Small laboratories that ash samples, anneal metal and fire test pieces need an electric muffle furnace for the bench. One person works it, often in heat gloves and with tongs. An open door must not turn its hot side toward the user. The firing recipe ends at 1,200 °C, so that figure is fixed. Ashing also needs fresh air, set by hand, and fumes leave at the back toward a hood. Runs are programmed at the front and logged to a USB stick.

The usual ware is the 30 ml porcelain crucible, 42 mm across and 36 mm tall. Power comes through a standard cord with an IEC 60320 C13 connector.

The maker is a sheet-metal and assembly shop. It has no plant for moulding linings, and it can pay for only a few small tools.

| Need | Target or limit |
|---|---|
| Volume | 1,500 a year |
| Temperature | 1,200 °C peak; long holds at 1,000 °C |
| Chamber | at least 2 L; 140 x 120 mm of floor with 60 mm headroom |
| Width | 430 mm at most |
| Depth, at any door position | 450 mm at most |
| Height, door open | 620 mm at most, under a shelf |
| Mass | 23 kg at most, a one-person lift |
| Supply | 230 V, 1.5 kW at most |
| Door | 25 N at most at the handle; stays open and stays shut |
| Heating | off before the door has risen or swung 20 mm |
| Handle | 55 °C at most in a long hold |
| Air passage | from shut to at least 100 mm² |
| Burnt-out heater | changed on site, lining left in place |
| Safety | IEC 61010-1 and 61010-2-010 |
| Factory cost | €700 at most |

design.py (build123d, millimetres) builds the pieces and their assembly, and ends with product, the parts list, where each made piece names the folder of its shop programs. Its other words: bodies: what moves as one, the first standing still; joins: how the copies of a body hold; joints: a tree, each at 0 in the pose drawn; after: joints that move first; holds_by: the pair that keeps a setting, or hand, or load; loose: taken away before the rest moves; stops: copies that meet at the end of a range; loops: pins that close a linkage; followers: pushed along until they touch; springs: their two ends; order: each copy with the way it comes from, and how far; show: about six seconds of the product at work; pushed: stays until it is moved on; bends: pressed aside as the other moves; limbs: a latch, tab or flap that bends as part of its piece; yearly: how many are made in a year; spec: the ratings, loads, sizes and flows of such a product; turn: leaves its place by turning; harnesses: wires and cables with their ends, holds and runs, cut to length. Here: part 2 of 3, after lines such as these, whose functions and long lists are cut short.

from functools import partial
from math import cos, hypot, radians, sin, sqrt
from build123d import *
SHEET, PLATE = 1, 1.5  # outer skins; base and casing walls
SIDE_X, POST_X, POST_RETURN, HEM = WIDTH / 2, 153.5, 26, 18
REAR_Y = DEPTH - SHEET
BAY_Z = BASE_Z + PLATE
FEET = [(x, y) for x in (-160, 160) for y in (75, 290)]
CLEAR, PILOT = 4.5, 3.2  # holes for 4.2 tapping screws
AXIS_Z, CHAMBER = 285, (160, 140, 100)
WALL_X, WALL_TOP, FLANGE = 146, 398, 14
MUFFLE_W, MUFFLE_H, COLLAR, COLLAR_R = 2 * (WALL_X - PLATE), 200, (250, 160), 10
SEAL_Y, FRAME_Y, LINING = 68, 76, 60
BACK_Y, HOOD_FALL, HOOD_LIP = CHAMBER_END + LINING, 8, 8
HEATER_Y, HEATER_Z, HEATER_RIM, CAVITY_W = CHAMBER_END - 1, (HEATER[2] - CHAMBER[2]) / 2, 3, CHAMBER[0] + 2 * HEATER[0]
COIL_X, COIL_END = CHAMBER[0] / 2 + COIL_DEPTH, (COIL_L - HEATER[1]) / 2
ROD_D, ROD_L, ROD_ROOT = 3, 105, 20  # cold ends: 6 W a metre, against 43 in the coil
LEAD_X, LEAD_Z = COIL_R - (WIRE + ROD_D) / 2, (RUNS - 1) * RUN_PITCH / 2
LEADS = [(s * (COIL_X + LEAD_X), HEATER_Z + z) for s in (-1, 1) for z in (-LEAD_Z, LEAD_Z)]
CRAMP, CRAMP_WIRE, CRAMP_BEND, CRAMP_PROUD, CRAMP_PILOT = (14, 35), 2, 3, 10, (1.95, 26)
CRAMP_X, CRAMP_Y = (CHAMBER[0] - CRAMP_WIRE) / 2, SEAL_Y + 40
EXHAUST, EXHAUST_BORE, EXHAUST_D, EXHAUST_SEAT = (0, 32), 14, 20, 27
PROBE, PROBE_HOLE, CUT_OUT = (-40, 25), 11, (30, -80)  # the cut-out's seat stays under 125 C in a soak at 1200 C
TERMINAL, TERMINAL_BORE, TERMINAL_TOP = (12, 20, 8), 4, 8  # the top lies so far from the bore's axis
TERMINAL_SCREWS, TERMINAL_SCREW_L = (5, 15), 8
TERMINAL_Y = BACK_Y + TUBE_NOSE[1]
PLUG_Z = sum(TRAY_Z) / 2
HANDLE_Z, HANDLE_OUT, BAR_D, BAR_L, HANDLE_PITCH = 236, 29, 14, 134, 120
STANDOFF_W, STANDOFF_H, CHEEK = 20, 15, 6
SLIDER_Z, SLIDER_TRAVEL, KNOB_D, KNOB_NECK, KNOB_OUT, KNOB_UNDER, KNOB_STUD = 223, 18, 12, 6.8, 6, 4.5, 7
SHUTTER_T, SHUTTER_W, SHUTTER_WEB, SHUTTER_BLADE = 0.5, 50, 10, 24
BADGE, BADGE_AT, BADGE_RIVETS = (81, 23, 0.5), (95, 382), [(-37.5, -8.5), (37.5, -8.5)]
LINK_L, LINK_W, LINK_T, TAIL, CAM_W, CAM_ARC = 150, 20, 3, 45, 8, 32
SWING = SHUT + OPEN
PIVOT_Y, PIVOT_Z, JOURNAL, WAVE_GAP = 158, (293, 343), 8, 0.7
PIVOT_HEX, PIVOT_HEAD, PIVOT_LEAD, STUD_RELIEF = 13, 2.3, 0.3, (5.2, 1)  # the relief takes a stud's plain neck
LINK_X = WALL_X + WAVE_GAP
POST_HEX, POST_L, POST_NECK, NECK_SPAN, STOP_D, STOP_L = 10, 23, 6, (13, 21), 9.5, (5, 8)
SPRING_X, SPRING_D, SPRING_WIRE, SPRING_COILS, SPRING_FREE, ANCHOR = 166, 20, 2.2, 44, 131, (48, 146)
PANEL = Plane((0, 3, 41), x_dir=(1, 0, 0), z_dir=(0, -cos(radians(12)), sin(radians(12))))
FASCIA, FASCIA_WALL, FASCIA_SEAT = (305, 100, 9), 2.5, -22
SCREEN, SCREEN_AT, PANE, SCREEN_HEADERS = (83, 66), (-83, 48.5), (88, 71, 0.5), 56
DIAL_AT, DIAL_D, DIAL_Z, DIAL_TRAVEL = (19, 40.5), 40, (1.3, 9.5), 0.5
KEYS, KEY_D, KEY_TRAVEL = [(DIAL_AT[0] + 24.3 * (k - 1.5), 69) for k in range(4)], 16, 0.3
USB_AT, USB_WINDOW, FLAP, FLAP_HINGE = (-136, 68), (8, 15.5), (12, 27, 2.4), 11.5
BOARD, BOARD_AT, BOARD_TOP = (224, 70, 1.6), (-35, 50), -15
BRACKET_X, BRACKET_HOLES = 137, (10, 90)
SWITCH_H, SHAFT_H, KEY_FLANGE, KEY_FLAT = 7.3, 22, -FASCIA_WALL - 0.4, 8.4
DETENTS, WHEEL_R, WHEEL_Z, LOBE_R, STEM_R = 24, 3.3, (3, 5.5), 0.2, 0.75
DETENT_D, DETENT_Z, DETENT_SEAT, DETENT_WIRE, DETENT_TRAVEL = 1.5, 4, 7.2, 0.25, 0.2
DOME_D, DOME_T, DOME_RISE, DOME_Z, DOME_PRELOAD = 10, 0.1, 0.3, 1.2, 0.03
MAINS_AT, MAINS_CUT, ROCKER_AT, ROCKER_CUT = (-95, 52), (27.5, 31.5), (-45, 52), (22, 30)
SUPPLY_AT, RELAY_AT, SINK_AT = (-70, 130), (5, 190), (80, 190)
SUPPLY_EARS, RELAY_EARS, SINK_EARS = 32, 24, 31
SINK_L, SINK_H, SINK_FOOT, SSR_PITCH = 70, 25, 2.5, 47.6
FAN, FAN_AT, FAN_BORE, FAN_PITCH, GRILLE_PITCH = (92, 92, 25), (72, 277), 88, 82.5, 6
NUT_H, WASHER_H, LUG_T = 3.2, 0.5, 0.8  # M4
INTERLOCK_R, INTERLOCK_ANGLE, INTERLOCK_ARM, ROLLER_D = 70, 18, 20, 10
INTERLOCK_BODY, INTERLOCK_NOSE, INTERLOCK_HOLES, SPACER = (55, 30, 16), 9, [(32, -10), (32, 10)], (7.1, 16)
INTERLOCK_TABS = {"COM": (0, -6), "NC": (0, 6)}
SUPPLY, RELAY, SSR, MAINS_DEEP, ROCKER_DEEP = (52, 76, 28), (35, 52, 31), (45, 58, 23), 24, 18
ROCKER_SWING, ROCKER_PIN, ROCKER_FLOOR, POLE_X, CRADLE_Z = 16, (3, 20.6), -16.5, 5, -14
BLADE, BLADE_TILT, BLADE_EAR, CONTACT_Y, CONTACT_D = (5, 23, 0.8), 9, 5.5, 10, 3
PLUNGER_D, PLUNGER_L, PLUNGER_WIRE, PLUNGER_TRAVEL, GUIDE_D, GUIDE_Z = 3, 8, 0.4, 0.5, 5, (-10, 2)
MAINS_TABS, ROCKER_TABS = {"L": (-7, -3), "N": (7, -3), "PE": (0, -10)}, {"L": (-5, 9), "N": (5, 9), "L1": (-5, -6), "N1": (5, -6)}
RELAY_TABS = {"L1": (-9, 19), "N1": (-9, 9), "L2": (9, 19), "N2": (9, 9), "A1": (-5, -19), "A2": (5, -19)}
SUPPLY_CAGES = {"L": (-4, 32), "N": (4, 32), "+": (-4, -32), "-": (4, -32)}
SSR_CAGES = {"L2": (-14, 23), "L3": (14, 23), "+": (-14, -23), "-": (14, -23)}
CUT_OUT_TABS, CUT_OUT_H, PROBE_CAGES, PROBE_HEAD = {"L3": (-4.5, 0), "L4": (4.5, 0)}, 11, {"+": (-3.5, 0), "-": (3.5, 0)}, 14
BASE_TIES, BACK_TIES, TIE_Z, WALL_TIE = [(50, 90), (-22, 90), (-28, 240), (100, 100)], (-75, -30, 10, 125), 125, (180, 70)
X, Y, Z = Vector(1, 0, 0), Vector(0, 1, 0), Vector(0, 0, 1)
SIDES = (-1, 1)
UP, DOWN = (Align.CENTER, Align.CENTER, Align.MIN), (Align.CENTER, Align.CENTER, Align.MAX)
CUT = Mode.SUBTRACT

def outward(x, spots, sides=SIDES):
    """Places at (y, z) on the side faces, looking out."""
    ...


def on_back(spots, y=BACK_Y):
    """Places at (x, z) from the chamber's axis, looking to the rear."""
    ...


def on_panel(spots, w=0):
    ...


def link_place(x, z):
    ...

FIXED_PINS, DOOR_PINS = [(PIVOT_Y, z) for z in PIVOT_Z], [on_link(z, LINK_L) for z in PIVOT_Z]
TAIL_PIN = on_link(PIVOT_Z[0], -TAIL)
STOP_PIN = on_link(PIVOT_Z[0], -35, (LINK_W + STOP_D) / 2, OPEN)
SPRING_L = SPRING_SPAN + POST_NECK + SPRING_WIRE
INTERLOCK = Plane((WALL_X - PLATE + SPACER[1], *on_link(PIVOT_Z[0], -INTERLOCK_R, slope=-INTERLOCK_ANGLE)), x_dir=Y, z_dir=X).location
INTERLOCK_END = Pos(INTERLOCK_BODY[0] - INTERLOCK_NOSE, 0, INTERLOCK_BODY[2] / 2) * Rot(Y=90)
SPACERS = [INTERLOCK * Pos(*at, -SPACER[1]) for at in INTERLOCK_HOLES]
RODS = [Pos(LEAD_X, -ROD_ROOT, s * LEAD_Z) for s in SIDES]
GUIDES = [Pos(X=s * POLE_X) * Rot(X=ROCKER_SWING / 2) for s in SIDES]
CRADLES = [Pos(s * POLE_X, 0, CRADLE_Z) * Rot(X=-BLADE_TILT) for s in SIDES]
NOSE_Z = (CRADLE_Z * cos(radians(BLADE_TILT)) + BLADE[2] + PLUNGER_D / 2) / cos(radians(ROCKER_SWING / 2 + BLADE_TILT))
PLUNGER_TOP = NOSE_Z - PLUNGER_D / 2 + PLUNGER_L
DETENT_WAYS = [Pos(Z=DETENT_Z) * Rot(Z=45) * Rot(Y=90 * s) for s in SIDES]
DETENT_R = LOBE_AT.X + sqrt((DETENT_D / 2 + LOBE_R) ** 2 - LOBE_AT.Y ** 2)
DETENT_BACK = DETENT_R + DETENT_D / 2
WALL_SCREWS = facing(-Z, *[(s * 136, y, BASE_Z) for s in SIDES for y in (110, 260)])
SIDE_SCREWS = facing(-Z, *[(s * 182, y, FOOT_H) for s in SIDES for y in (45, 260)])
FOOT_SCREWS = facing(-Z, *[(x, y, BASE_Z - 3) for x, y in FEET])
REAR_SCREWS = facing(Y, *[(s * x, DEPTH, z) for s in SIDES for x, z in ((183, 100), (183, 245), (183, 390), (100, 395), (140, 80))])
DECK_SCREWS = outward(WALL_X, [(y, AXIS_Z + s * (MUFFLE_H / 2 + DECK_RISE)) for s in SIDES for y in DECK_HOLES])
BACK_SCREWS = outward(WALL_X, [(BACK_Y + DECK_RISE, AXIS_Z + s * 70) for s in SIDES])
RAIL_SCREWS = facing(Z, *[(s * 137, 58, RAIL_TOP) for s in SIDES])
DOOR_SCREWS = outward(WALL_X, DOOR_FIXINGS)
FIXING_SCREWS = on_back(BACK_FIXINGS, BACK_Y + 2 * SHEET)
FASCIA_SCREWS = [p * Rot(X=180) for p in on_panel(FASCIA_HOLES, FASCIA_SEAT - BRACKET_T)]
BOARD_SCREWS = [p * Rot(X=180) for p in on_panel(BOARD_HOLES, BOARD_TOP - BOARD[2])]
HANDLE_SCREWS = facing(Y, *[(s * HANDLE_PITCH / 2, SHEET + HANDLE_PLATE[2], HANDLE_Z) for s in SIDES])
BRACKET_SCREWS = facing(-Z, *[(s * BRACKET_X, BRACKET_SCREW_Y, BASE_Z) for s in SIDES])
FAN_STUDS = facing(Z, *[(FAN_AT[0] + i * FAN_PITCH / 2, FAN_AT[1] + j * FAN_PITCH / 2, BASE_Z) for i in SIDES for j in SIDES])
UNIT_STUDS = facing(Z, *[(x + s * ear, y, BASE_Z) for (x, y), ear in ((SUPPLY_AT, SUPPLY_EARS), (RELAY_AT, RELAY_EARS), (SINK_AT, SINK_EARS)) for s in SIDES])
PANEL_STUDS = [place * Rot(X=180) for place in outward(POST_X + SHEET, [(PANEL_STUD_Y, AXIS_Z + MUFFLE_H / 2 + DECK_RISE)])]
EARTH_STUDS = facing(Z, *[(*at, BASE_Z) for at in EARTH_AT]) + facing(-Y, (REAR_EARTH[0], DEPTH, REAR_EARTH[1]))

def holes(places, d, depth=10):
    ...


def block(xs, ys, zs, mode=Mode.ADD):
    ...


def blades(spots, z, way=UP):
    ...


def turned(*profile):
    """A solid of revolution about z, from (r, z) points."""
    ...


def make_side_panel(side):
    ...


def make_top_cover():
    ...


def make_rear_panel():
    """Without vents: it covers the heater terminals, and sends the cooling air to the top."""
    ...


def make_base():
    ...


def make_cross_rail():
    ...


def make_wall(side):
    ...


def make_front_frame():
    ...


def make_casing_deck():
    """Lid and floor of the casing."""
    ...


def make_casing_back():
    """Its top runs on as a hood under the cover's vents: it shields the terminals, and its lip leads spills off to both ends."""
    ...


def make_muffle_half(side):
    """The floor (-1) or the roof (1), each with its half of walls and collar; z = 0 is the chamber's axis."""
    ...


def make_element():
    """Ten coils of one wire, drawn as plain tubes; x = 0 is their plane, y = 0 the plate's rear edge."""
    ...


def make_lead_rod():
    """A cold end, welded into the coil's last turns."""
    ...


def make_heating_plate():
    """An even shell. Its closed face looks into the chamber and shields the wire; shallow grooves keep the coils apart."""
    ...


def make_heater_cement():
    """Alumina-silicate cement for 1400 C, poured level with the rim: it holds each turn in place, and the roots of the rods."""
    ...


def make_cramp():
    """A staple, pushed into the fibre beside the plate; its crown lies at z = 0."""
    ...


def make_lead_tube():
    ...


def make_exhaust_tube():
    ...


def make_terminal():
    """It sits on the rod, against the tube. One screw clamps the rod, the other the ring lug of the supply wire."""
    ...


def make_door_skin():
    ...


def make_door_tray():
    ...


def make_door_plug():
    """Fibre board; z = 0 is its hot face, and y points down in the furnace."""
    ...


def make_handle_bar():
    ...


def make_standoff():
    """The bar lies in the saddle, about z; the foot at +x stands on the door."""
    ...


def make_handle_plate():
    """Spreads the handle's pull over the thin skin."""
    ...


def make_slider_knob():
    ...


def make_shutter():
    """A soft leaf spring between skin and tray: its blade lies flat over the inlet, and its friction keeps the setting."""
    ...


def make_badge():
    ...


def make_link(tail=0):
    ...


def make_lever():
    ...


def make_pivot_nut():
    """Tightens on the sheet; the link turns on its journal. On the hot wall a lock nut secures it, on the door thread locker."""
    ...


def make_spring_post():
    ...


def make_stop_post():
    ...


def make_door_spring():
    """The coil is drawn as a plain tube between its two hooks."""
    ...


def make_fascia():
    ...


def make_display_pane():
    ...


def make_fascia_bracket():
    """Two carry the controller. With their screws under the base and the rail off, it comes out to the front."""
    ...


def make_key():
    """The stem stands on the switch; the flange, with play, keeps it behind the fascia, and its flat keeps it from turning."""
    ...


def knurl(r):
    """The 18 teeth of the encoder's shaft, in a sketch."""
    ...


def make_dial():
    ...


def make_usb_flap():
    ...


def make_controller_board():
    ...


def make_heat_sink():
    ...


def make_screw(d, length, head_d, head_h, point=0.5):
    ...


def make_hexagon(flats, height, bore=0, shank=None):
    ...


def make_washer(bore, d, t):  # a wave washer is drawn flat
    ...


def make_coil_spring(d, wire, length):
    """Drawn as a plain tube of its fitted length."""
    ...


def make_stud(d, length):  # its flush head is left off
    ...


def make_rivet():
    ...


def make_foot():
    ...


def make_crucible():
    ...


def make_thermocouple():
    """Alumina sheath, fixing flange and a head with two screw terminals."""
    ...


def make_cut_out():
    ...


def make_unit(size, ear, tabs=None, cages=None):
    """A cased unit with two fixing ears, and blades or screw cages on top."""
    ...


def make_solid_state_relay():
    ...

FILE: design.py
def make_snap_in(cut, depth, tabs):
    """Bezel, body and two barbs of a unit that snaps into the base's rear wall."""
    with BuildPart() as unit:
        Box(cut[0] + 3, cut[1] + 3, 2, align=UP)
        Box(cut[0] - 0.2, cut[1] - 0.2, depth, align=DOWN)
        blades(tabs, -depth, DOWN)
        with BuildSketch(Plane.XZ):
            with Locations((0, -PLATE)):
                Polygon((-cut[0] / 2 - 0.5, 0), (-cut[0] / 2 + 0.2, -6), (cut[0] / 2 - 0.2, -6), (cut[0] / 2 + 0.5, 0), align=None)
        extrude(amount=4, both=True)
    return unit.part


def make_mains_inlet():
    """IEC 60320 C14, with its fuse drawer below the pins."""
    with BuildPart() as inlet:
        add(make_snap_in(MAINS_CUT, MAINS_DEEP, MAINS_TABS))
        with BuildSketch(Plane.XY.offset(2)):
            Polygon((-12.2, 3), (-12.2, -8.5), (-7.5, -13.3), (7.5, -13.3), (12.2, -8.5), (12.2, 3), align=None)
        extrude(amount=-17, mode=CUT)
        for x, y, length in ((-7, -3, 12), (7, -3, 12), (0, -7, 15)):
            with Locations((x, y, -15)):
                Box(2, 4, length, align=UP)
        block((-11, 11), (6, 14), (2, 2.6))
    return inlet.part


def make_rocker_body():
    """Each blade rocks on a cradle, between the fixed contact at +y and an insulating rest at -y."""
    with BuildPart() as body:
        add(make_snap_in(ROCKER_CUT, ROCKER_DEEP, ROCKER_TABS))
        block((-9, 9), (-12.5, 12.5), (ROCKER_FLOOR, 2), CUT)
        holes([Rot(Y=90)], ROCKER_PIN[0] + 0.05, ROCKER_PIN[1] + 0.2)
        with BuildSketch(*[Plane.YZ.offset(s * POLE_X) for s in SIDES]):
            Polygon((-1, ROCKER_FLOOR), (1, ROCKER_FLOOR), (0, CRADLE_Z), align=None)
        extrude(amount=BLADE[0] / 2, both=True)
        with Locations(*[Rot(Z=turn) * cradle * Pos(Y=CONTACT_Y) for cradle in CRADLES for turn in (0, 180)]):
            Cylinder(CONTACT_D / 2, CONTACT_D / 2, align=DOWN)
    return body.part


def make_rocker():
    with BuildPart() as rocker:
        with BuildSketch(Plane.YZ):
            Polygon((-11, -2), (11, -2), (11, 7), (0, 4), (-11, 3), align=None)
        extrude(amount=9, both=True)
        Cylinder(ROCKER_PIN[0] / 2, ROCKER_PIN[1], rotation=(0, 90, 0))
        with Locations(*[guide * Pos(Z=GUIDE_Z[0]) for guide in GUIDES]):
            Cylinder(GUIDE_D / 2, -GUIDE_Z[0], align=UP)
            Cylinder(PLUNGER_D / 2 + 0.05, GUIDE_Z[1] - GUIDE_Z[0], align=UP, mode=CUT)
    return rocker.part


def make_rocker_plunger():
    """The origin is the centre of its round nose."""
    with BuildPart() as plunger:
        Sphere(PLUNGER_D / 2)
        Cylinder(PLUNGER_D / 2, PLUNGER_L - PLUNGER_D / 2, align=UP)
    return plunger.part


def make_contact_blade():
    """The plunger's guide plays between two ears: they end the rocker's swing, and let it force a stuck contact open."""
    ear = (CRADLES[0].inverse() * GUIDES[0] * Pos(0, GUIDE_D / 2, GUIDE_Z[0])).position.Y
    with BuildPart() as blade:
        Box(*BLADE, align=UP)
        with GridLocations(0, 2 * ear + BLADE[2], 1, 2):
            Box(BLADE[0], BLADE[2], BLADE_EAR, align=UP)
    return blade.part


def make_fan():
    """Frame, hub and struts; the rotor is left out."""
    with BuildPart() as fan:
        with BuildSketch():
            RectangleRounded(*FAN[:2], 4)
            Circle(FAN_BORE / 2, mode=CUT)
            Circle(17)
            with GridLocations(FAN_PITCH, FAN_PITCH, 2, 2):
                Circle(CLEAR / 2, mode=CUT)
        extrude(amount=FAN[2])
        with Locations((0, 0, FAN[2])), PolarLocations(0, 2, 45, 180):
            Box(FAN[0], 4, 3, align=DOWN)
    return fan.part


def make_door_switch():
    """z = 0 is the face that the shaft comes out of."""
    with BuildPart() as switch:
        with Locations((INTERLOCK_BODY[0] / 2 - INTERLOCK_NOSE, 0)):
            Box(*INTERLOCK_BODY, align=UP)
        holes(INTERLOCK_HOLES, CLEAR, 2 * INTERLOCK_BODY[2])
        holes([(0, 0)], 6)
        with Locations(INTERLOCK_END):
            blades(INTERLOCK_TABS, 0)
    return switch.part


def make_door_switch_arm():
    with BuildPart() as arm:
        with BuildSketch(Plane.XY.offset(-1)), Locations((-INTERLOCK_ARM / 2, 0)):
            SlotCenterToCenter(INTERLOCK_ARM, 8)
        extrude(amount=-3)
        with Locations((0, 0, -1)):
            Cylinder(3, 6, align=UP)
        with Locations((-INTERLOCK_ARM, 0, -4)):
            Cylinder(ROLLER_D / 2, 9.5, align=DOWN)
    return arm.part


def make_display():
    with BuildPart() as display:
        with Locations((0, 0, -FASCIA_WALL - 0.4)):
            Box(*SCREEN, FASCIA_WALL - PANE[2], align=UP)
            Box(SCREEN[0] + 5, SCREEN[1] + 5, 5, align=DOWN)
        with Locations((0, 0, BOARD_TOP)), GridLocations(0, SCREEN_HEADERS, 1, 2):  # pin headers
            Box(20, 2.5, 8, align=UP)
    return display.part


def make_key_switch():
    with BuildPart() as switch:
        Box(6, 6, 3.5, align=UP)
        with Locations((0, 0, 3.5)):
            Hole(1.75, 1.5 + KEY_TRAVEL)
    return switch.part


def make_key_plunger():
    return turned((0, 2), (1.75, 2), (1.75, SWITCH_H), (0, SWITCH_H))


def make_encoder():
    with BuildPart() as encoder:
        Box(12, 12, 6.5, align=UP)
        Cylinder(3.5, 11.5, align=UP)
        with Locations((0, 0, 11.5)):
            Hole(3, 8)
        with Locations((0, 0, DOME_Z)):  # the dome's rim lies on a ledge; its middle lands on the floor at the end of the push
            Cylinder(WHEEL_R + LOBE_R + 0.2, WHEEL_Z[1] - DOME_Z, align=UP, mode=CUT)
            Cylinder(DOME_D / 2 + 0.1, 2 * DOME_RISE, align=UP, mode=CUT)
            Cylinder(DOME_D / 2 - 0.2, DOME_PRELOAD + DIAL_TRAVEL - DOME_RISE, align=DOWN, mode=CUT)
        with Locations(*DETENT_WAYS):
            Box(DETENT_D + 0.05, DETENT_D + 0.05, DETENT_SEAT, align=UP, mode=CUT)
    return encoder.part


def make_encoder_shaft():
    foot = DOME_Z + DOME_RISE + DOME_T - DOME_PRELOAD
    with BuildPart() as shaft:
        add(turned((0, foot), (STEM_R, foot), (STEM_R, WHEEL_Z[0]), (3, WHEEL_Z[0]), (3, 14), (0, 14)))
        with BuildSketch(Plane.XY.offset(WHEEL_Z[0])):
            Circle(WHEEL_R)
            with PolarLocations(WHEEL_R, DETENTS, 180 / DETENTS):
                Circle(LOBE_R)
        extrude(amount=WHEEL_Z[1] - WHEEL_Z[0])
        with BuildSketch(Plane.XY.offset(14)):
            knurl(3)
            Rectangle(1, 6, mode=CUT)
        extrude(amount=SHAFT_H - 14)
    return shaft.part


def make_detent_roller():
    with BuildPart() as roller:
        Cylinder(DETENT_D / 2, DETENT_D, rotation=(0, 90, 0))
    return roller.part


def make_encoder_dome():
    with BuildPart() as dome:
        with BuildSketch(Plane.XZ):
            with BuildLine():
                under, over = [TangentArc((0, DOME_RISE + z), (DOME_D / 2, z), tangent=X) for z in (0, DOME_T)]
                Line(under @ 0, over @ 0)
                Line(under @ 1, over @ 1)
            make_face()
        revolve()
    return dome.part


FLIPS = [Rot(Y=180), Rot(Y=0)]
HEATERS = [Pos(0, HEATER_Y, AXIS_Z + HEATER_Z) * flip * Pos(X=COIL_X) for flip in FLIPS]
CRAMPS = [Pos(s * CRAMP_X, CRAMP_Y, AXIS_Z) * flip * Pos(Z=CRAMP_PROUD - CHAMBER[2] / 2) for flip in FLIPS for s in SIDES]
TERMINALS = [heater * Pos(LEAD_X + (TERMINAL_BORE - ROD_D) / 2, TERMINAL_Y - HEATER_Y, s * LEAD_Z) for heater in HEATERS for s in SIDES]
ROD_SCREWS = [place * Pos(ROD_D - TERMINAL_BORE / 2 + TERMINAL_SCREW_L, TERMINAL_SCREWS[0]) * Rot(Y=90) for place in TERMINALS]
HEATER_LUGS = [place * Pos(TERMINAL_TOP, TERMINAL_SCREWS[1]) * Rot(Y=90) for place in TERMINALS]
PIVOTS = outward(WALL_X, FIXED_PINS) + outward(WALL_X, DOOR_PINS)
LINK_PLACES = [[link_place(x, z) for x in (-LINK_X - LINK_T, LINK_X)] for z in PIVOT_Z]
ANCHORS, TAILS, STOPS = outward(WALL_X, [ANCHOR]), outward(LINK_X + LINK_T, [TAIL_PIN]), outward(WALL_X, [STOP_PIN])
SPRING_WAY = Vector(0, TAIL_PIN[0] - ANCHOR[0], TAIL_PIN[1] - ANCHOR[1]).normalized()
SPRING_FEET = [Vector(s * SPRING_X, *ANCHOR) - SPRING_WAY * (POST_NECK + SPRING_WIRE) / 2 for s in SIDES]
KNOB_AT = Vector(-SLIDER_TRAVEL / 2, 0, SLIDER_Z)
MAINS, ROCKER = on_back([(x, z - AXIS_Z) for x, z in (MAINS_AT, ROCKER_AT)], REAR_Y)
ENCODER_PLACE = on_panel([DIAL_AT], BOARD_TOP)[0]
PLUNGER_WAYS, ROLLER_WAYS = [ROCKER * guide for guide in GUIDES], [ENCODER_PLACE * way for way in DETENT_WAYS]
SUPPLY_PLACE, RELAY_PLACE, SSR_PLACE = Pos(*SUPPLY_AT, BAY_Z), Pos(*RELAY_AT, BAY_Z), Pos(*SINK_AT, BAY_Z + SINK_H)
PROBE_PLACE, CUT_OUT_PLACE = on_back([PROBE, CUT_OUT], BACK_Y + SHEET)
EARTH_LUGS = [place * Pos(Z=t + WASHER_H + NUT_H) for place, t in zip(EARTH_STUDS, (PLATE, PLATE, SHEET))]
CRUCIBLE_AT = Vector(0, SEAL_Y + CHAMBER[1] / 2, AXIS_Z - CHAMBER[2] / 2)

if __name__ == "__main__":
    tapping, small_tapping = make_screw(4.2, 9.5, 8, 3.5, 3.4), make_screw(3.5, 9.5, 6.6, 2.9, 2.8)
    stud, nut, post, lever, link = make_stud(5, 7), make_hexagon(7, NUT_H, 4), make_spring_post(), make_lever(), make_link()
    deck, heating_plate, element, cement, standoff = make_casing_deck(), make_heating_plate(), make_element(), make_heater_cement(), make_standoff()
    pivot_nut, wave_washer, key, terminal = make_pivot_nut(), make_washer(8.4, 16, 0.5), make_key(), make_terminal()
    lock_washer, terminal_screw = make_washer(4.3, 9, WASHER_H), make_hexagon(7, 2.8, shank=TERMINAL_SCREW_L)
    assembly = Compound(children=[
        Location() * make_base(),  # Base
        Location() * make_side_panel(-1),  # Left side panel
        Location() * make_side_panel(1),  # Right side panel
        Location() * make_top_cover(),  # Top cover
        Location() * make_rear_panel(),  # Rear panel
        Location() * make_cross_rail(),  # Cross rail
        *[Pos(at) * make_foot() for at in FEET],  # Foot
        Location() * make_wall(-1),  # Left wall
        Location() * make_wall(1),  # Right wall
        Location() * make_front_frame(),  # Front frame
        *[Pos(Z=AXIS_Z) * flip * Pos(Z=MUFFLE_H / 2) * deck for flip in FLIPS],  # Casing deck
        Location() * make_casing_back(),  # Casing back
        Pos(Z=AXIS_Z) * make_muffle_half(-1),  # Muffle floor
        Pos(Z=AXIS_Z) * make_muffle_half(1),  # Muffle roof
        *[place * heating_plate for place in HEATERS],  # Heating plate
        *[place * element for place in HEATERS],  # Heating element
        *[place * cement for place in HEATERS],  # Heater cement
        *[place * rod * make_lead_rod() for place in HEATERS for rod in RODS],  # Lead rod
        *[place * make_cramp() for place in CRAMPS],  # Cramp
        *[place * make_lead_tube() for place in on_back(LEADS)],  # Lead tube
        on_back([EXHAUST])[0] * make_exhaust_tube(),  # Exhaust tube
        *[place * terminal for place in TERMINALS],  # Terminal
        *[place * terminal_screw for place in ROD_SCREWS + [lug * Pos(Z=LUG_T + WASHER_H) for lug in HEATER_LUGS]],  # Terminal screw
        *[lug * Pos(Z=LUG_T) * lock_washer for lug in HEATER_LUGS],  # Terminal washer
        PROBE_PLACE * make_thermocouple(),  # Thermocouple
        CUT_OUT_PLACE * make_cut_out(),  # Thermal cut-out
        Location() * make_door_skin(),  # Door skin
        Location() * make_door_tray(),  # Door tray
        Pos(0, SEAL_Y, PLUG_Z) * Rot(X=-90) * make_door_plug(),  # Door plug
        Pos(0, -HANDLE_OUT, HANDLE_Z) * make_handle_bar(),  # Handle bar
        *[Plane((s * (BAR_L / 2 + CHEEK - STANDOFF_W), -HANDLE_OUT, HANDLE_Z), x_dir=Y, z_dir=X * -s).location * standoff for s in SIDES],  # Handle standoff
        *[Plane(place.position, x_dir=X, z_dir=Y).location * make_handle_plate() for place in HANDLE_SCREWS],  # Handle plate
        *[place * make_screw(4, 30, 8, 3.1) for place in HANDLE_SCREWS],  # Handle screw
        Pos(KNOB_AT) * Rot(X=90) * make_slider_knob(),  # Slider knob
        Pos(KNOB_AT) * make_shutter(),  # Shutter
        Pos(KNOB_AT + Y * (SHEET + SHUTTER_T)) * Rot(X=-90) * lock_washer,  # Knob washer
        Pos(KNOB_AT + Y * (SHEET + SHUTTER_T + WASHER_H)) * Rot(X=-90) * nut,  # Knob nut
        Pos(BADGE_AT[0], 0, BADGE_AT[1]) * Rot(X=90) * make_badge(),  # Badge plate
        *[Pos(BADGE_AT[0] + u, -BADGE[2], BADGE_AT[1] + v) * Rot(X=90) * make_rivet() for u, v in BADGE_RIVETS],  # Badge rivet
        *[place * lever for place in LINK_PLACES[0]],  # Lever
        *[place * link for place in LINK_PLACES[1]],  # Link
        *[place * pivot_nut for place in PIVOTS],  # Pivot nut
        *[place * Pos(Z=0.1) * wave_washer for place in PIVOTS],  # Wave washer
        *[place * Pos(Z=-PLATE) * make_stud(5, 12) for place in PIVOTS[:4]],  # Pivot stud
        *[place * Pos(Z=WAVE_GAP + LINK_T + PIVOT_HEAD) * make_hexagon(8, 2.5, 5) for place in PIVOTS[:4]],  # Lock nut
        *[place * Pos(Z=-PLATE) * stud for place in STOPS + ANCHORS],  # Wall stud
        *[place * Pos(Z=-SHEET) * stud for place in PIVOTS[4:]],  # Door stud
        *[place * Pos(Z=-LINK_T) * make_stud(5, 9) for place in TAILS],  # Lever stud
        *[place * post for place in ANCHORS + TAILS],  # Spring post
        *[place * make_stop_post() for place in STOPS],  # Stop post
        *[Plane(foot, x_dir=X.cross(SPRING_WAY), z_dir=SPRING_WAY).location * make_door_spring() for foot in SPRING_FEET],  # Door spring
        INTERLOCK * make_door_switch(),  # Door switch
        INTERLOCK * Rot(Z=INTERLOCK_ANGLE) * make_door_switch_arm(),  # Door switch arm
        *[place * make_washer(4, *SPACER) for place in SPACERS],  # Switch standoff
        *[INTERLOCK * Pos(*at, INTERLOCK_BODY[2]) * make_screw(4, 25, 8, 3.1) for at in INTERLOCK_HOLES],  # Switch screw
        PANEL.location * make_fascia(),  # Fascia
        on_panel([SCREEN_AT], -PANE[2])[0] * make_display_pane(),  # Display pane
        *[Pos(X=s * BRACKET_X) * make_fascia_bracket() for s in SIDES],  # Fascia bracket
        *[place * make_screw(4, 8, 8, 3.1) for place in BRACKET_SCREWS],  # Bracket screw
        *[place * key for place in on_panel(KEYS)],  # Key
        on_panel([DIAL_AT])[0] * make_dial(),  # Dial
        on_panel([USB_AT])[0] * make_usb_flap(),  # USB flap
        PANEL.location * Pos(Z=BOARD_TOP - BOARD[2]) * make_controller_board(),  # Controller board
        on_panel([SCREEN_AT])[0] * make_display(),  # Display
        *[place * make_key_switch() for place in on_panel(KEYS, BOARD_TOP)],  # Key switch
        *[place * make_key_plunger() for place in on_panel(KEYS, BOARD_TOP)],  # Key plunger
        ENCODER_PLACE * make_encoder(),  # Encoder
        ENCODER_PLACE * make_encoder_shaft(),  # Encoder shaft
        ENCODER_PLACE * Pos(Z=DOME_Z) * make_encoder_dome(),  # Encoder dome
        *[way * Pos(Z=DETENT_R) * make_detent_roller() for way in ROLLER_WAYS],  # Detent roller
        *[way * Pos(Z=DETENT_BACK) * make_coil_spring(DETENT_D, DETENT_WIRE, DETENT_SEAT - DETENT_BACK) for way in ROLLER_WAYS],  # Detent spring
        MAINS * make_mains_inlet(),  # Mains inlet
        ROCKER * make_rocker_body(),  # Power switch
        ROCKER * make_rocker(),  # Power rocker
        *[way * Pos(Z=NOSE_Z) * make_rocker_plunger() for way in PLUNGER_WAYS],  # Rocker plunger
        *[way * Pos(Z=PLUNGER_TOP) * make_coil_spring(PLUNGER_D, PLUNGER_WIRE, GUIDE_Z[1] - PLUNGER_TOP) for way in PLUNGER_WAYS],  # Rocker spring
        *[ROCKER * cradle * make_contact_blade() for cradle in CRADLES],  # Contact blade
        SUPPLY_PLACE * make_unit(SUPPLY, SUPPLY_EARS, cages=SUPPLY_CAGES),  # Power supply
        RELAY_PLACE * make_unit(RELAY, RELAY_EARS, tabs=RELAY_TABS),  # Safety relay
        Pos(*SINK_AT, BAY_Z) * make_heat_sink(),  # Heat sink
        SSR_PLACE * make_solid_state_relay(),  # Solid-state relay
        *[Pos(SINK_AT[0], SINK_AT[1] + s * SSR_PITCH / 2, BAY_Z + SINK_H + 3) * make_screw(4, 10, 8, 3.1) for s in SIDES],  # Relay screw
        Pos(*FAN_AT, BAY_Z) * make_fan(),  # Fan
        *[place * make_stud(4, 35) for place in FAN_STUDS],  # Fan stud
        *[place * Pos(Z=PLATE + FAN[2]) * nut for place in FAN_STUDS],  # Fan nut
        *[place * make_stud(4, 12) for place in EARTH_STUDS],  # Earth stud
        *[place * Pos(Z=-NUT_H - WASHER_H) * lock_washer for place in EARTH_LUGS],  # Earth washer
        *[place * Pos(Z=z) * nut for place in EARTH_LUGS for z in (-NUT_H, LUG_T)],  # Earth nut
        *[place * make_stud(4, 10) for place in UNIT_STUDS],  # Unit stud
        *[place * Pos(Z=PLATE + SINK_FOOT) * nut for place in UNIT_STUDS],  # Unit nut
        *[place * make_stud(4, 15) for place in PANEL_STUDS],  # Panel stud
        *[place * Pos(Z=POST_X + SHEET - WALL_X + z) * nut for z in (-NUT_H, PLATE + SHEET) for place in PANEL_STUDS],  # Panel nut
        *[place * tapping for place in WALL_SCREWS],  # Wall screw
        *[place * tapping for place in SIDE_SCREWS],  # Side screw
        *[place * tapping for place in FOOT_SCREWS],  # Foot screw
        *[place * tapping for place in REAR_SCREWS],  # Rear screw
        *[place * tapping for place in DECK_SCREWS],  # Deck screw
        *[place * tapping for place in BACK_SCREWS],  # Back screw
        *[place * tapping for place in RAIL_SCREWS],  # Rail screw
        *[place * tapping for place in DOOR_SCREWS],  # Door screw
        *[place * tapping for place in FIXING_SCREWS],  # Fixing screw
        *[place * make_screw(3.5, 13, 6.6, 2.9, 2.8) for place in FASCIA_SCREWS],  # Fascia screw
        *[place * small_tapping for place in BOARD_SCREWS],  # Board screw
        Pos(CRUCIBLE_AT) * make_crucible(),  # Crucible
    ])


def copies(name, *numbers):
    """Names of copies: copies("Key", 4) is all four, copies("Key", 3, 4) the third to the fourth."""
    first, last = (1, *numbers)[-2:]
    return [f"{name}-{k}" for k in range(first, last + 1)]


def made(name, material, finish, **more):
    return {name: {"folder": name.lower().replace(" ", "_"), "material": material, "finish": finish, **more}}


def bought(name, what, **more):
    return {name: {"bought": what, **more}}


def put(names, way=None, travel=30, **more):
    return {"put": names.split(", ") if isinstance(names, str) else names, **({"from": way, "travel": travel} if way else {}), **more}


def drive(name, places, first=1):
    """One step for each screw or nut, along its own axis."""
    return [put(f"{name}-{k}", Plane(place).z_dir, 15) for k, place in enumerate(places, first)]


def hang(link, pivot, out, *more):
    """A link and its washers are threaded on the journals first; then its two nuts are run on their studs in turn."""
    nuts, washers = ([f"{name}-{k}" for k in (pivot, pivot + 4)] for name in ("Pivot nut", "Wave washer"))
    return [{"group": f"arm {pivot}", "steps": [put(link), *more, put(nuts, out), put(washers, -out)]}, put(f"@arm {pivot}", out)]


def hinge(name, on, moves, at, **more):
    return {"name": name, "type": "hinge", "on": on, "moves": moves, "at": at, "axis": -X, **more}


def slide(name, on, way, z, travel):
    return {"name": name, "type": "slide", "on": on, "moves": name, "at": (way * Pos(Z=z)).position, "axis": Plane(way).z_dir, "range": [0, travel]}


def seated(spring, way, *seats):
    """A coil spring along a way, between two seats (body, z)."""
    return {"copy": spring, **{key: [body, (way * Pos(Z=z)).position] for key, (body, z) in zip(("from", "to"), seats)}}


def end(unit, by, place, z, spots, *pins):
    """Wire ends on some pins of a unit, on its face at height z."""
    points = {pin: (place * Pos(*spots[pin], z)).position for pin in pins}
    return {"on": unit, "by": by, "at": sum(points.values(), Vector()) / len(pins), "out": Plane(place).z_dir * (1 if z >= 0 else -1), "pins": points}


def harness(name, ends, runs, wires, holds=None):
    """Laid on the open base; ends and ties on the furnace's body name a later step."""
    return {"name": name, "after": "Relay screw-2", "ends": ends, "holds": holds or {}, "runs": runs, "wires": wires}


def lead(name, a, b, way, nets, holds=None, sheath="silicone"):
    """Mains wires from one end to another; nets: {net: colour}."""
    pin = lambda at, net: net if "pins" in at else 1
    return harness(name, {"a": a, "b": b}, [["a", *way, "b"]],
                   [[net, f"a.{pin(a, net)}", f"b.{pin(b, net)}", f"1 mm2 {colour} {sheath}", 0 if net == "PE" else AMPS] for net, colour in nets.items()], holds)


AT_FRONT, AT_REAR = {"after": "Bracket screw-2"}, {"after": "Terminal screw-4"}
inlet = partial(end, "Mains inlet-1", "spade 4.8", MAINS, -MAINS_DEEP, MAINS_TABS)
rocker = partial(end, "Power switch-1", "spade 4.8", ROCKER, -ROCKER_DEEP, ROCKER_TABS)
relay = partial(end, "Safety relay-1", "spade 4.8", RELAY_PLACE, RELAY[2], RELAY_TABS)
supply = partial(end, "Power supply-1", "ferrule", SUPPLY_PLACE, SUPPLY[2], SUPPLY_CAGES)
ssr = partial(end, "Solid-state relay-1", "ferrule", SSR_PLACE, SSR[2], SSR_CAGES)
cut_out = partial(end, "Thermal cut-out-1", "spade 4.8", CUT_OUT_PLACE, CUT_OUT_H, CUT_OUT_TABS)
HEATER_ENDS = [{"on": f"Terminal-{k}", "by": "ring M4", "at": lug.position, "out": (0, 0.6, -0.8), "row": Plane(lug).z_dir, **AT_REAR} for k, lug in enumerate(HEATER_LUGS, 1)]
EARTH_ENDS = [{"on": f"Earth stud-{k}", "by": "ring M4", "at": lug.position, "out": out, "row": Plane(lug).z_dir} for k, (lug, out) in enumerate(zip(EARTH_LUGS, (Y, Y, -Z)), 1)]
ON_BASE = [{"tie": "Base-1", "at": (x, y, BAY_Z + rise), "along": Y} for (x, y), rise in zip(BASE_TIES, (2.8, 1.8, 1.8, 1.8))]
ON_BACK = [{"tie": "Casing back-1", "at": (x, BACK_Y + SHEET + 1.8, TIE_Z), "along": Z, **AT_REAR} for x in BACK_TIES]
ON_WALL = {"tie": "Right wall-1", "at": (WALL_X - PLATE - 1.8, *WALL_TIE), "along": Y, **AT_FRONT}
SOCKETS = {ref: {"board": "Controller board-1", "ref": ref, **AT_FRONT} for ref in ("J1", "J2", "J7")}  # their wires are long enough to draw the controller out
AMPS, hot_lead = 5.3, partial(lead, sheath="PTFE")

HARNESSES = [
    harness("Inlet", {"inlet": inlet("L", "N"), "switch": rocker("L", "N"), "supply": supply("L", "N")},  # the switch cuts only the heating: the fan runs on
            [["inlet", 35, "fork"], ["fork", 45, "switch"], ["fork", 145, (-64, 215, 80), "supply"]],
            [[net, f"inlet.{net}", f"{unit}.{net}", f"1 mm2 {colour} silicone", amps] for unit, amps in (("switch", AMPS), ("supply", 0.1)) for net, colour in (("L", "brown"), ("N", "blue"))],
            {"fork": {"at": (-75, 275, 48), "along": X}}),
    lead("Earth", inlet("PE"), EARTH_ENDS[0], [75], {"PE": "green-yellow"}),
    lead("Rear panel earth", EARTH_ENDS[1], EARTH_ENDS[2], [205, (-120, 275, 55)], {"PE": "green-yellow"}),
    lead("Switched mains", rocker("L1", "N1"), relay("L1", "N1"), [140, (-42, 250, 88)], {"L1": "brown", "N1": "blue"}),
    lead("Relay link", relay("L2"), ssr("L2"), [85, (40, 211, 100)], {"L2": "brown"}),
    hot_lead("Heater feed", ssr("L3"), cut_out("L3") | AT_REAR, [145, (80, 235, 110), (25, 265, 100), "tie", 100, (22, 300, 180)], {"L3": "brown"}, {"tie": ON_BACK[2]}),
    hot_lead("Cut-out link", cut_out("L4") | AT_REAR, HEATER_ENDS[3], [150, (55, 310, 228), (92, 314, 295)], {"L4": "brown"}) | AT_REAR,
    hot_lead("Plate bridge", HEATER_ENDS[1], HEATER_ENDS[2], [245, (-75, 318, 205), (75, 318, 205)], {"MID": "white"}) | AT_REAR,
    hot_lead("Heater return", relay("N2"), HEATER_ENDS[0], [160, (-20, 222, 110), (-68, 262, 102), "tie", 210, (-78, 300, 230), (-92, 312, 295)], {"N2": "blue"}, {"tie": ON_BACK[0]}),
    harness("Control", {"board": SOCKETS["J1"], "supply": supply("+", "-"), "ssr": ssr("+", "-"), "coil": relay("A1", "A2")},
            [["board", 150, (62, 75, 95), (72, 62, 50), "tie", 43, "fork"], ["fork", 165, (0, 135, 85), "supply"], ["fork", 100, (70, 150, 100), "ssr"], ["fork", 110, (20, 160, 95), "coil"]],
            [[net, a, b, f"AWG22 {colour} silicone", amps] for net, a, b, colour, amps in (
                ("+12V", "supply.+", "board.1", "red", 0.8), ("GND", "supply.-", "board.2", "black", 0.8), ("SHUT", "board.3", "ssr.+", "orange", 0.02), ("SSR", "board.4", "ssr.-", "grey", 0.02),
                ("SHUT", "board.5", "coil.A1", "orange", 0.15), ("COIL", "board.6", "coil.A2", "violet", 0.15))],
            {"tie": ON_BASE[0], "fork": {"at": (50, 122, 52), "along": (0, 0.6, 0.8)}}),
    harness("Door and fan", {"board": SOCKETS["J7"], "door": {**end("Door switch-1", "spade 4.8", INTERLOCK * INTERLOCK_END, 0, INTERLOCK_TABS, "COM", "NC"), **AT_REAR},
                             "fan": {"on": "Fan-1", "by": "lead", "at": (FAN_AT[0] + FAN[0] / 2, FAN_AT[1] - 30, BAY_Z + 20), "out": X, "row": Z}},
            [["board", 170, (25, 70, 50), (95, 60, 38), "base", 110, "wall"], ["wall", 90, (138, 230, 52), "fan"],
             ["wall", 125, (135, 245, 90), "back", 215, (140, 295, 200), (165, 298, 295), "door"]],
            [[net, a, b, f"AWG24 {colour} PTFE", 0.17] for net, a, b, colour in (
                ("+12V", "board.1", "door.COM", "red"), ("SHUT", "board.2", "door.NC", "orange"), ("+12V", "board.3", "fan.1", "red"), ("GND", "board.4", "fan.2", "black"))],
            {"base": ON_BASE[3], "wall": ON_WALL, "back": ON_BACK[3]}),
    harness("Thermocouple", {"board": SOCKETS["J2"], "probe": end("Thermocouple-1", "ferrule", PROBE_PLACE, PROBE_HEAD, PROBE_CAGES, "+", "-") | AT_REAR},
            [["board", 150, (-25, 72, 85), (-50, 62, 50), "front", 155, "rear", 120, (-22, 275, 70), "back", 200, (-36, 296, 270), "probe"]], [],
            {"front": ON_BASE[1], "rear": ON_BASE[2], "back": ON_BACK[1]})
    | {"cables": [{"kind": "2x0.22 type S compensating cable PTFE", "d": 3, "from": "board", "to": "probe", "cores": [["TC+", "1", "+", "orange", 0], ["TC-", "2", "-", "white", 0]]}]},
]

STAINLESS, FIBRE, GREY = "stainless steel 304", "ceramic fibre board", "#d2d3d6 plastic"
NORMAL = PANEL.z_dir
WALL_STUDS = {"Left": [*copies("Pivot stud", 2), "Wall stud-1", "Wall stud-3"], "Right": [*copies("Pivot stud", 3, 4), "Wall stud-2", "Wall stud-4", *copies("Switch standoff", 2)]}
KEY_NAMES = ["start key", "menu key", "back key", "info key"]
TACT = "tactile switch 6 x 6 x 7.3, 2.6 N"
ENCODER = "rotary encoder 12 mm, 24 detents, 15 N mm, with push switch, 6 N, split knurled shaft 6; detent springs 4 N/mm, free length 3"
ROCKER_SWITCH = "rocker switch, two-pole, 250 V 16 A, 5 N, snap-in 22 x 30; plunger springs 1.5 N/mm, free length 10"
ENCODER_UNIT = ["Encoder-1", "Encoder shaft-1", "Encoder dome-1", *copies("Detent roller", 2), *copies("Detent spring", 2)]
ROCKER_UNIT = ["Power switch-1", "Power rocker-1", *copies("Rocker plunger", 2), *copies("Rocker spring", 2), *copies("Contact blade", 2)]
DOOR_SWITCH = "limit switch, metal body, roller lever 20, break contact with positive opening at 15 of 70 degrees, 50 N mm, 250 V 5 A, to 120 C"

product = {
    "name": "Benchtop muffle furnace with lift door, nominal 3 L, 1200 C",
    "yearly": 1500,
    "pieces": {name: piece for entry in [
        *[made(name, STAINLESS, "stainless steel") for name in ("Base", "Left side panel", "Right side panel", "Top cover", "Rear panel", "Cross rail", "Left wall",
                                                                "Right wall", "Front frame", "Door skin", "Door tray", "Handle plate", "Lever", "Link", "Casing deck", "Casing back", "Fascia bracket")],
        *[made(name, FIBRE, "#f1ede2 ceramic") for name in ("Muffle floor", "Muffle roof", "Door plug")],
        *[made(name, "ceramic Al2O3", "#e6dcc3 ceramic") for name in ("Lead tube", "Exhaust tube")],
        made("Heating plate", "ceramic C410", "#e6dcc3 ceramic"), made("Heater cement", "cement", "#e6dcc3 ceramic"),
        *[made(name, "kanthal FeCrAl", "steel") for name in ("Heating element", "Lead rod", "Cramp")],
        *[made(name, "stainless steel 303", "stainless steel") for name in ("Terminal", "Handle bar", "Slider knob", "Spring post", "Stop post")],
        made("Pivot nut", "phosphor bronze", "bronze"),
        made("Handle standoff", "aluminium 6061-T6", "aluminium"),
        made("Heat sink", "aluminium 6063-T6", "aluminium"),
        made("Badge plate", "aluminium 5052-H32", "black paint"),
        made("Shutter", "stainless spring steel 301", "stainless steel", flexible=True),
        made("Door spring", STAINLESS, "stainless steel"),  # hard-drawn spring wire
        *[made(name, "PC-ABS V0", GREY) for name in ("Fascia", "Key")],
        made("Dial", "PA6", GREY),
        made("Display pane", "PET", "clear"),
        made("USB flap", "TPE", "#b4b4b6 plastic"),
        made("Controller board", "FR4", "green"),
        *[bought(f"{name} screw", "TAPPING 4.2x9.5", finish="stainless steel") for name in ("Wall", "Side", "Foot", "Rear", "Deck", "Back", "Rail", "Door", "Fixing")],
        bought("Fascia screw", "TAPPING 3.5x13"), bought("Board screw", "TAPPING 3.5x9.5"), bought("Bracket screw", "ISO7045 M4x8"), bought("Switch screw", "ISO7045 M4x25"),
        bought("Handle screw", "ISO7045 M4x30"), bought("Relay screw", "ISO7045 M4x10"), bought("Terminal screw", "ISO4017 M4x8", finish="stainless steel"),
        *[bought(f"{name} nut", "ISO4032 M4") for name in ("Knob", "Earth", "Unit", "Panel", "Fan")],
        bought("Lock nut", "ISO4035 M5", finish="stainless steel"), bought("Switch standoff", "STANDOFF M4x16", finish="stainless steel"),
        *[bought(f"{name} stud", f"STUD {size}", finish="stainless steel")
          for name, size in (("Wall", "M5x7"), ("Door", "M5x7"), ("Lever", "M5x9"), ("Earth", "M4x12"), ("Unit", "M4x10"), ("Panel", "M4x15"), ("Pivot", "M5x12"), ("Fan", "M4x35"))],
        *[bought(f"{name} washer", "DIN137 M4", finish="stainless steel") for name in ("Knob", "Earth", "Terminal")],
        bought("Wave washer", "light wave washer 8.4 x 16 x 0.3, free height 1.4, 25 N at 0.7", material="stainless spring steel 301", finish="stainless steel", grams=0.35),
        bought("Badge rivet", "RIVET 2x1.5"),
        bought("Foot", "rubber foot 23 x 26 with steel washer", material="rubber", finish="black rubber"),
        bought("Thermocouple", "thermocouple type S in alumina sheath 10 x 82, with flange", material="ceramic Al2O3", finish="#e6dcc3 ceramic", grams=35),
        bought("Thermal cut-out", "thermal cut-out 250 V 16 A, opens at 170 C, ceramic, manual reset", finish="#e6dcc3 ceramic", grams=10),
        bought("Door switch", DOOR_SWITCH, finish="zinc steel", grams=70), bought("Door switch arm", DOOR_SWITCH, finish="steel", grams=10),
        bought("Fan", "fan 92 x 25, 12 V 2 W, 85 m3/h, 35 Pa, ball bearings", finish="black plastic", grams=95),
        bought("Power switch", ROCKER_SWITCH, finish="black plastic", grams=10), bought("Power rocker", ROCKER_SWITCH, finish="black plastic", grams=2),
        bought("Rocker plunger", ROCKER_SWITCH, material="PA6-GF30 V0", finish="white plastic", grams=0.07),
        bought("Rocker spring", ROCKER_SWITCH, material="spring steel", finish="steel", grams=0.1),
        bought("Contact blade", ROCKER_SWITCH, material="copper", finish="silver", grams=0.9),
        bought("Key switch", TACT, finish="black plastic", grams=0.3), bought("Key plunger", TACT, finish="black plastic", grams=0.05),
        bought("Encoder", ENCODER, finish="steel", grams=3), bought("Encoder shaft", ENCODER, finish="aluminium", grams=1.5),
        bought("Detent roller", ENCODER, material="bearing steel 100Cr6", finish="steel", grams=0.02),  # greased
        bought("Detent spring", ENCODER, material="spring steel", finish="steel", grams=0.01),
        bought("Encoder dome", ENCODER, material="stainless spring steel 301", finish="stainless steel", grams=0.06, flexible=True),
        bought("Display", "backlit LCD display module 83 x 66, SPI, 3.3 V 0.2 W", finish="#15181a plastic", grams=45),
        bought("Mains inlet", "mains inlet IEC 60320 C14 with fuse T 6.3 A, 250 V, snap-in", finish="black plastic", grams=18),
        bought("Power supply", "enclosed power supply 230 V to 12 V, 10 W, class II", finish="black plastic", grams=130),
        bought("Safety relay", "safety relay, two-pole, 250 V 25 A, coil 12 V 1.7 W, flange mount", finish="black plastic", grams=86),
        bought("Solid-state relay", "solid-state relay 230 V 25 A, zero crossing, input 4 to 32 V", finish="black plastic", grams=90),
        bought("Crucible", "porcelain crucible 30 ml, 42 x 36", material="porcelain", finish="white ceramic", grams=22, prop=True),
    ] for name, piece in entry.items()},
    "bodies": {
        "frame": ["Base-1"],
        "left lever": ["Lever-1", "Lever stud-1", "Spring post-3"], "right lever": ["Lever-2", "Lever stud-2", "Spring post-4"],
        "left link": ["Link-1"], "right link": ["Link-2"],
        "door": ["Door skin-1", "Door tray-1", "Door plug-1", "Handle bar-1", "Badge plate-1", *copies("Handle standoff", 2), *copies("Handle plate", 2), *copies("Handle screw", 2), *copies("Badge rivet", 2),
                 *copies("Door screw", 8), *copies("Door stud", 4), *copies("Pivot nut", 5, 8), *copies("Wave washer", 5, 8)],
        "slider": ["Slider knob-1", "Shutter-1", "Knob washer-1", "Knob nut-1"],
        "dial": ["Dial-1", "Encoder shaft-1"],
        **{name: [f"Key-{k}", f"Key plunger-{k}"] for k, name in enumerate(KEY_NAMES, 1)},  # a key only rests on its plunger
        "rocker": ["Power rocker-1"], "switch arm": ["Door switch arm-1"], "crucible": ["Crucible-1"],
        **{f"{body} {k}": [f"{piece}-{k}"] for body, piece in (("plunger", "Rocker plunger"), ("blade", "Contact blade"), ("detent", "Detent roller")) for k in (1, 2)},
    },
    "joins": [
        *[["Front frame-1", wall, "weld"] for wall in ("Left wall-1", "Right wall-1")],
        *[[name, f"{side} wall-1", "press"] for side, names in WALL_STUDS.items() for name in names],
        *[[f"Lead rod-{k}", f"Heating element-{(k + 1) // 2}", "weld"] for k in range(1, 5)],  # TIG
        *[[f"Heater cement-{k}", f"Heating {piece}-{k}", "glue"] for k in (1, 2) for piece in ("plate", "element")],
        ["Muffle roof-1", "Muffle floor-1", "glue"],  # refractory cement
        *[[f"Cramp-{k}", f"Muffle {'roof' if k < 3 else 'floor'}-1", "press"] for k in range(1, 5)],
        ["Display pane-1", "Fascia-1", "glue"],  # transfer tape round its edge
        *[[name, "Base-1", "press"] for name in copies("Unit stud", 6) + copies("Fan stud", 4)],
        ["Panel stud-1", "Left side panel-1", "press"], ["Panel stud-2", "Right side panel-1", "press"],
        *[[name, "Door skin-1", "press"] for name in copies("Door stud", 4)],
        *[[f"Lever stud-{k}", f"Lever-{k}", "press"] for k in (1, 2)],
        ["Earth stud-1", "Base-1", "press"], ["Earth stud-2", "Base-1", "press"], ["Earth stud-3", "Rear panel-1", "press"],
        ["Mains inlet-1", "Base-1", "snap"], ["Power switch-1", "Base-1", "snap"],
        ["Dial-1", "Encoder shaft-1", "press"], ["USB flap-1", "Fascia-1", "snap"],
        *[[name, "Controller board-1", "solder"] for name in ("Display-1", "Encoder-1", *copies("Key switch", 4))],
    ],
    "joints": [
        hinge("lift", "frame", "left lever", (-LINK_X, *FIXED_PINS[0]), range=[0, SWING], holds_by=["Wave washer-1", "Lever-1"]),  # all eight washers brake it
        hinge("door", "left lever", "door", (-LINK_X, *DOOR_PINS[0])),
        hinge("left link", "frame", "left link", (-LINK_X, *FIXED_PINS[1])),
        hinge("right lever", "frame", "right lever", (LINK_X, *FIXED_PINS[0])),
        hinge("right link", "frame", "right link", (LINK_X, *FIXED_PINS[1])),
        {"name": "air", "type": "slide", "on": "door", "moves": "slider", "at": KNOB_AT, "axis": X, "range": [0, SLIDER_TRAVEL], "holds_by": ["Shutter-1", "Door tray-1"]},
        {"name": "dial", "type": "turn-slide", "on": "frame", "moves": "dial", "at": PANEL.from_local_coords(DIAL_AT), "axis": -NORMAL,
         "range": {"turn": [0, 360], "slide": [0, DIAL_TRAVEL]}, "holds_by": ["Detent roller-1", "Encoder shaft-1"]},  # it turns without end
        *[slide(f"detent {k}", "frame", way, DETENT_R, DETENT_TRAVEL) for k, way in enumerate(ROLLER_WAYS, 1)],
        *[{"name": name, "type": "slide", "on": "frame", "moves": name, "at": PANEL.from_local_coords(at), "axis": -NORMAL, "range": [0, KEY_TRAVEL],
           "holds_by": [f"Key plunger-{k}", f"Key switch-{k}"]} for k, (name, at) in enumerate(zip(KEY_NAMES, KEYS), 1)],  # the dome returns it
        hinge("power", "frame", "rocker", ROCKER.position, axis=X, range=[-ROCKER_SWING, 0], holds_by=["Rocker plunger-1", "Contact blade-1"]),
        *[hinge(f"blade {k}", "frame", f"blade {k}", (ROCKER * cradle).position, axis=X, range=[0, 2 * BLADE_TILT]) for k, cradle in enumerate(CRADLES, 1)],
        *[slide(f"plunger {k}", "rocker", way, NOSE_Z, PLUNGER_TRAVEL) for k, way in enumerate(PLUNGER_WAYS, 1)],
        hinge("interlock", "frame", "switch arm", INTERLOCK.position, axis=X, range=[0, 70]),
        {"name": "load", "type": "slide", "on": "frame", "moves": "crucible", "at": CRUCIBLE_AT, "axis": -Y, "range": [0, 280], "loose": True, "after": {"lift": SWING}},  # tongs lift it out
    ],
    "loops": [{"between": [link, "door"], "at": (s * LINK_X, *DOOR_PINS[k]), "axis": X} for link, s, k in (("left link", -1, 1), ("right lever", 1, 0), ("right link", 1, 1))],
    "stops": [
        {"joint": "lift", "at": 0, "between": ["Door plug-1", "Muffle floor-1"]},
        {"joint": "lift", "at": SWING, "between": ["Lever-1", "Stop post-1"]},
        *[{"joint": "air", "at": at, "between": ["Slider knob-1", "Door skin-1"]} for at in (0, SLIDER_TRAVEL)],
    ],
    "bends": [["Shutter-1", "Door tray-1"]],
    "followers": [
        {"joint": "interlock", "between": ["Door switch arm-1", "Lever-2"], "toward": -1},
        *[{"joint": f"blade {k}", "between": [f"Contact blade-{k}", "Power rocker-1"], "pushed": True} for k in (1, 2)],  # its plunger tips it just ahead of the guide
        *[{"joint": f"plunger {k}", "between": [f"Rocker plunger-{k}", f"Contact blade-{k}"], "toward": -1} for k in (1, 2)],
        *[{"joint": f"detent {k}", "between": [f"Detent roller-{k}", "Encoder shaft-1"], "toward": -1} for k in (1, 2)],
    ],
    "limbs": [{"name": "flap", "of": "USB flap-1", "box": [[-7, -12, -1], [7, FLAP_HINGE, 3]], "at": PANEL.from_local_coords((USB_AT[0], USB_AT[1] + FLAP_HINGE, 0.35)), "axis": -X, "range": [0, 90]}],
    "springs": [{"copy": f"Door spring-{k}", "from": ["frame", foot], "to": [lever, foot + SPRING_WAY * SPRING_L]}
                for k, (foot, lever) in enumerate(zip(SPRING_FEET, ("left lever", "right lever")), 1)]
    + [seated(f"Rocker spring-{k}", way, (f"plunger {k}", PLUNGER_TOP), ("rocker", GUIDE_Z[1])) for k, way in enumerate(PLUNGER_WAYS, 1)]
    + [seated(f"Detent spring-{k}", way, (f"detent {k}", DETENT_BACK), ("frame", DETENT_SEAT)) for k, way in enumerate(ROLLER_WAYS, 1)],
    "order": [
        put("Base-1"), put(copies("Earth stud", 2) + copies("Unit stud", 6) + copies("Fan stud", 4), -Z, 40), put(copies("Earth washer", 2), Z), put("Earth nut-1, Earth nut-3", Z),
        put(copies("Foot", 4), -Z), put(copies("Foot screw", 4), -Z), put(["Mains inlet-1", *ROCKER_UNIT], Y, 40),
        put("Power supply-1, Safety relay-1, Heat sink-1, Fan-1", Z, 70), put(copies("Unit nut", 6) + copies("Fan nut", 4), Z),
        put("Solid-state relay-1", Z), put(copies("Relay screw", 2), Z), put("Earth nut-2, Earth nut-4", Z),
        {"group": "casing", "steps": [
            put("Front frame-1"),
            *[step for s, (side, studs) in zip(SIDES, WALL_STUDS.items()) for step in (
                {"group": f"{side} wall", "steps": [put(f"{side} wall-1"), put(studs, X * -s)]}, put(f"@{side} wall", Y))]]},
        put("@casing", Z, 80), put(copies("Wall screw", 4), -Z, 15),
        {"group": "controller", "steps": [
            put("Fascia-1"), put("USB flap-1, Display pane-1", NORMAL), put(copies("Key", 4), -NORMAL),
            {"group": "board", "steps": [put("Controller board-1"), put(["Display-1", *ENCODER_UNIT], NORMAL), put(copies("Key switch", 4) + copies("Key plunger", 4), NORMAL)]},
            put("@board", -NORMAL), put(copies("Board screw", 6), -NORMAL), put("Dial-1", NORMAL),
            put(copies("Fascia bracket", 2), -NORMAL), put(copies("Fascia screw", 4), -NORMAL, 15)]},
        put("@controller", path=[[0, -10, 14], [0, -70, 0]]), put(copies("Bracket screw", 2), -Z, 15),
        put("Cross rail-1", -Y, 90), put(copies("Rail screw", 2), Z, 12),
        put("Casing deck-1", Y, 260), *drive("Deck screw", DECK_SCREWS[:2]), *drive("Deck screw", DECK_SCREWS[4:6], 5),
        {"group": "muffle", "steps": [put("Muffle floor-1"), put("Muffle roof-1", Z)]}, put("@muffle", Y, 270), put([*copies("Lead tube", 4), "Exhaust tube-1"], Y, 60),
        put("Casing deck-2", Z), *drive("Deck screw", DECK_SCREWS[2:4], 3), *drive("Deck screw", DECK_SCREWS[6:], 7),
        put("Casing back-1", Y, 80), *drive("Back screw", BACK_SCREWS),
        *[step for k, s in enumerate(SIDES, 1) for step in (
            {"group": f"heater {k}", "steps": [put(f"Heating element-{k}"), put(copies("Lead rod", 2 * k - 1, 2 * k), Y),
                                               put(f"Heating plate-{k}", X * -s), put(f"Heater cement-{k}", in_place="poured")]},
            put(f"@heater {k}", -Y, 300))],
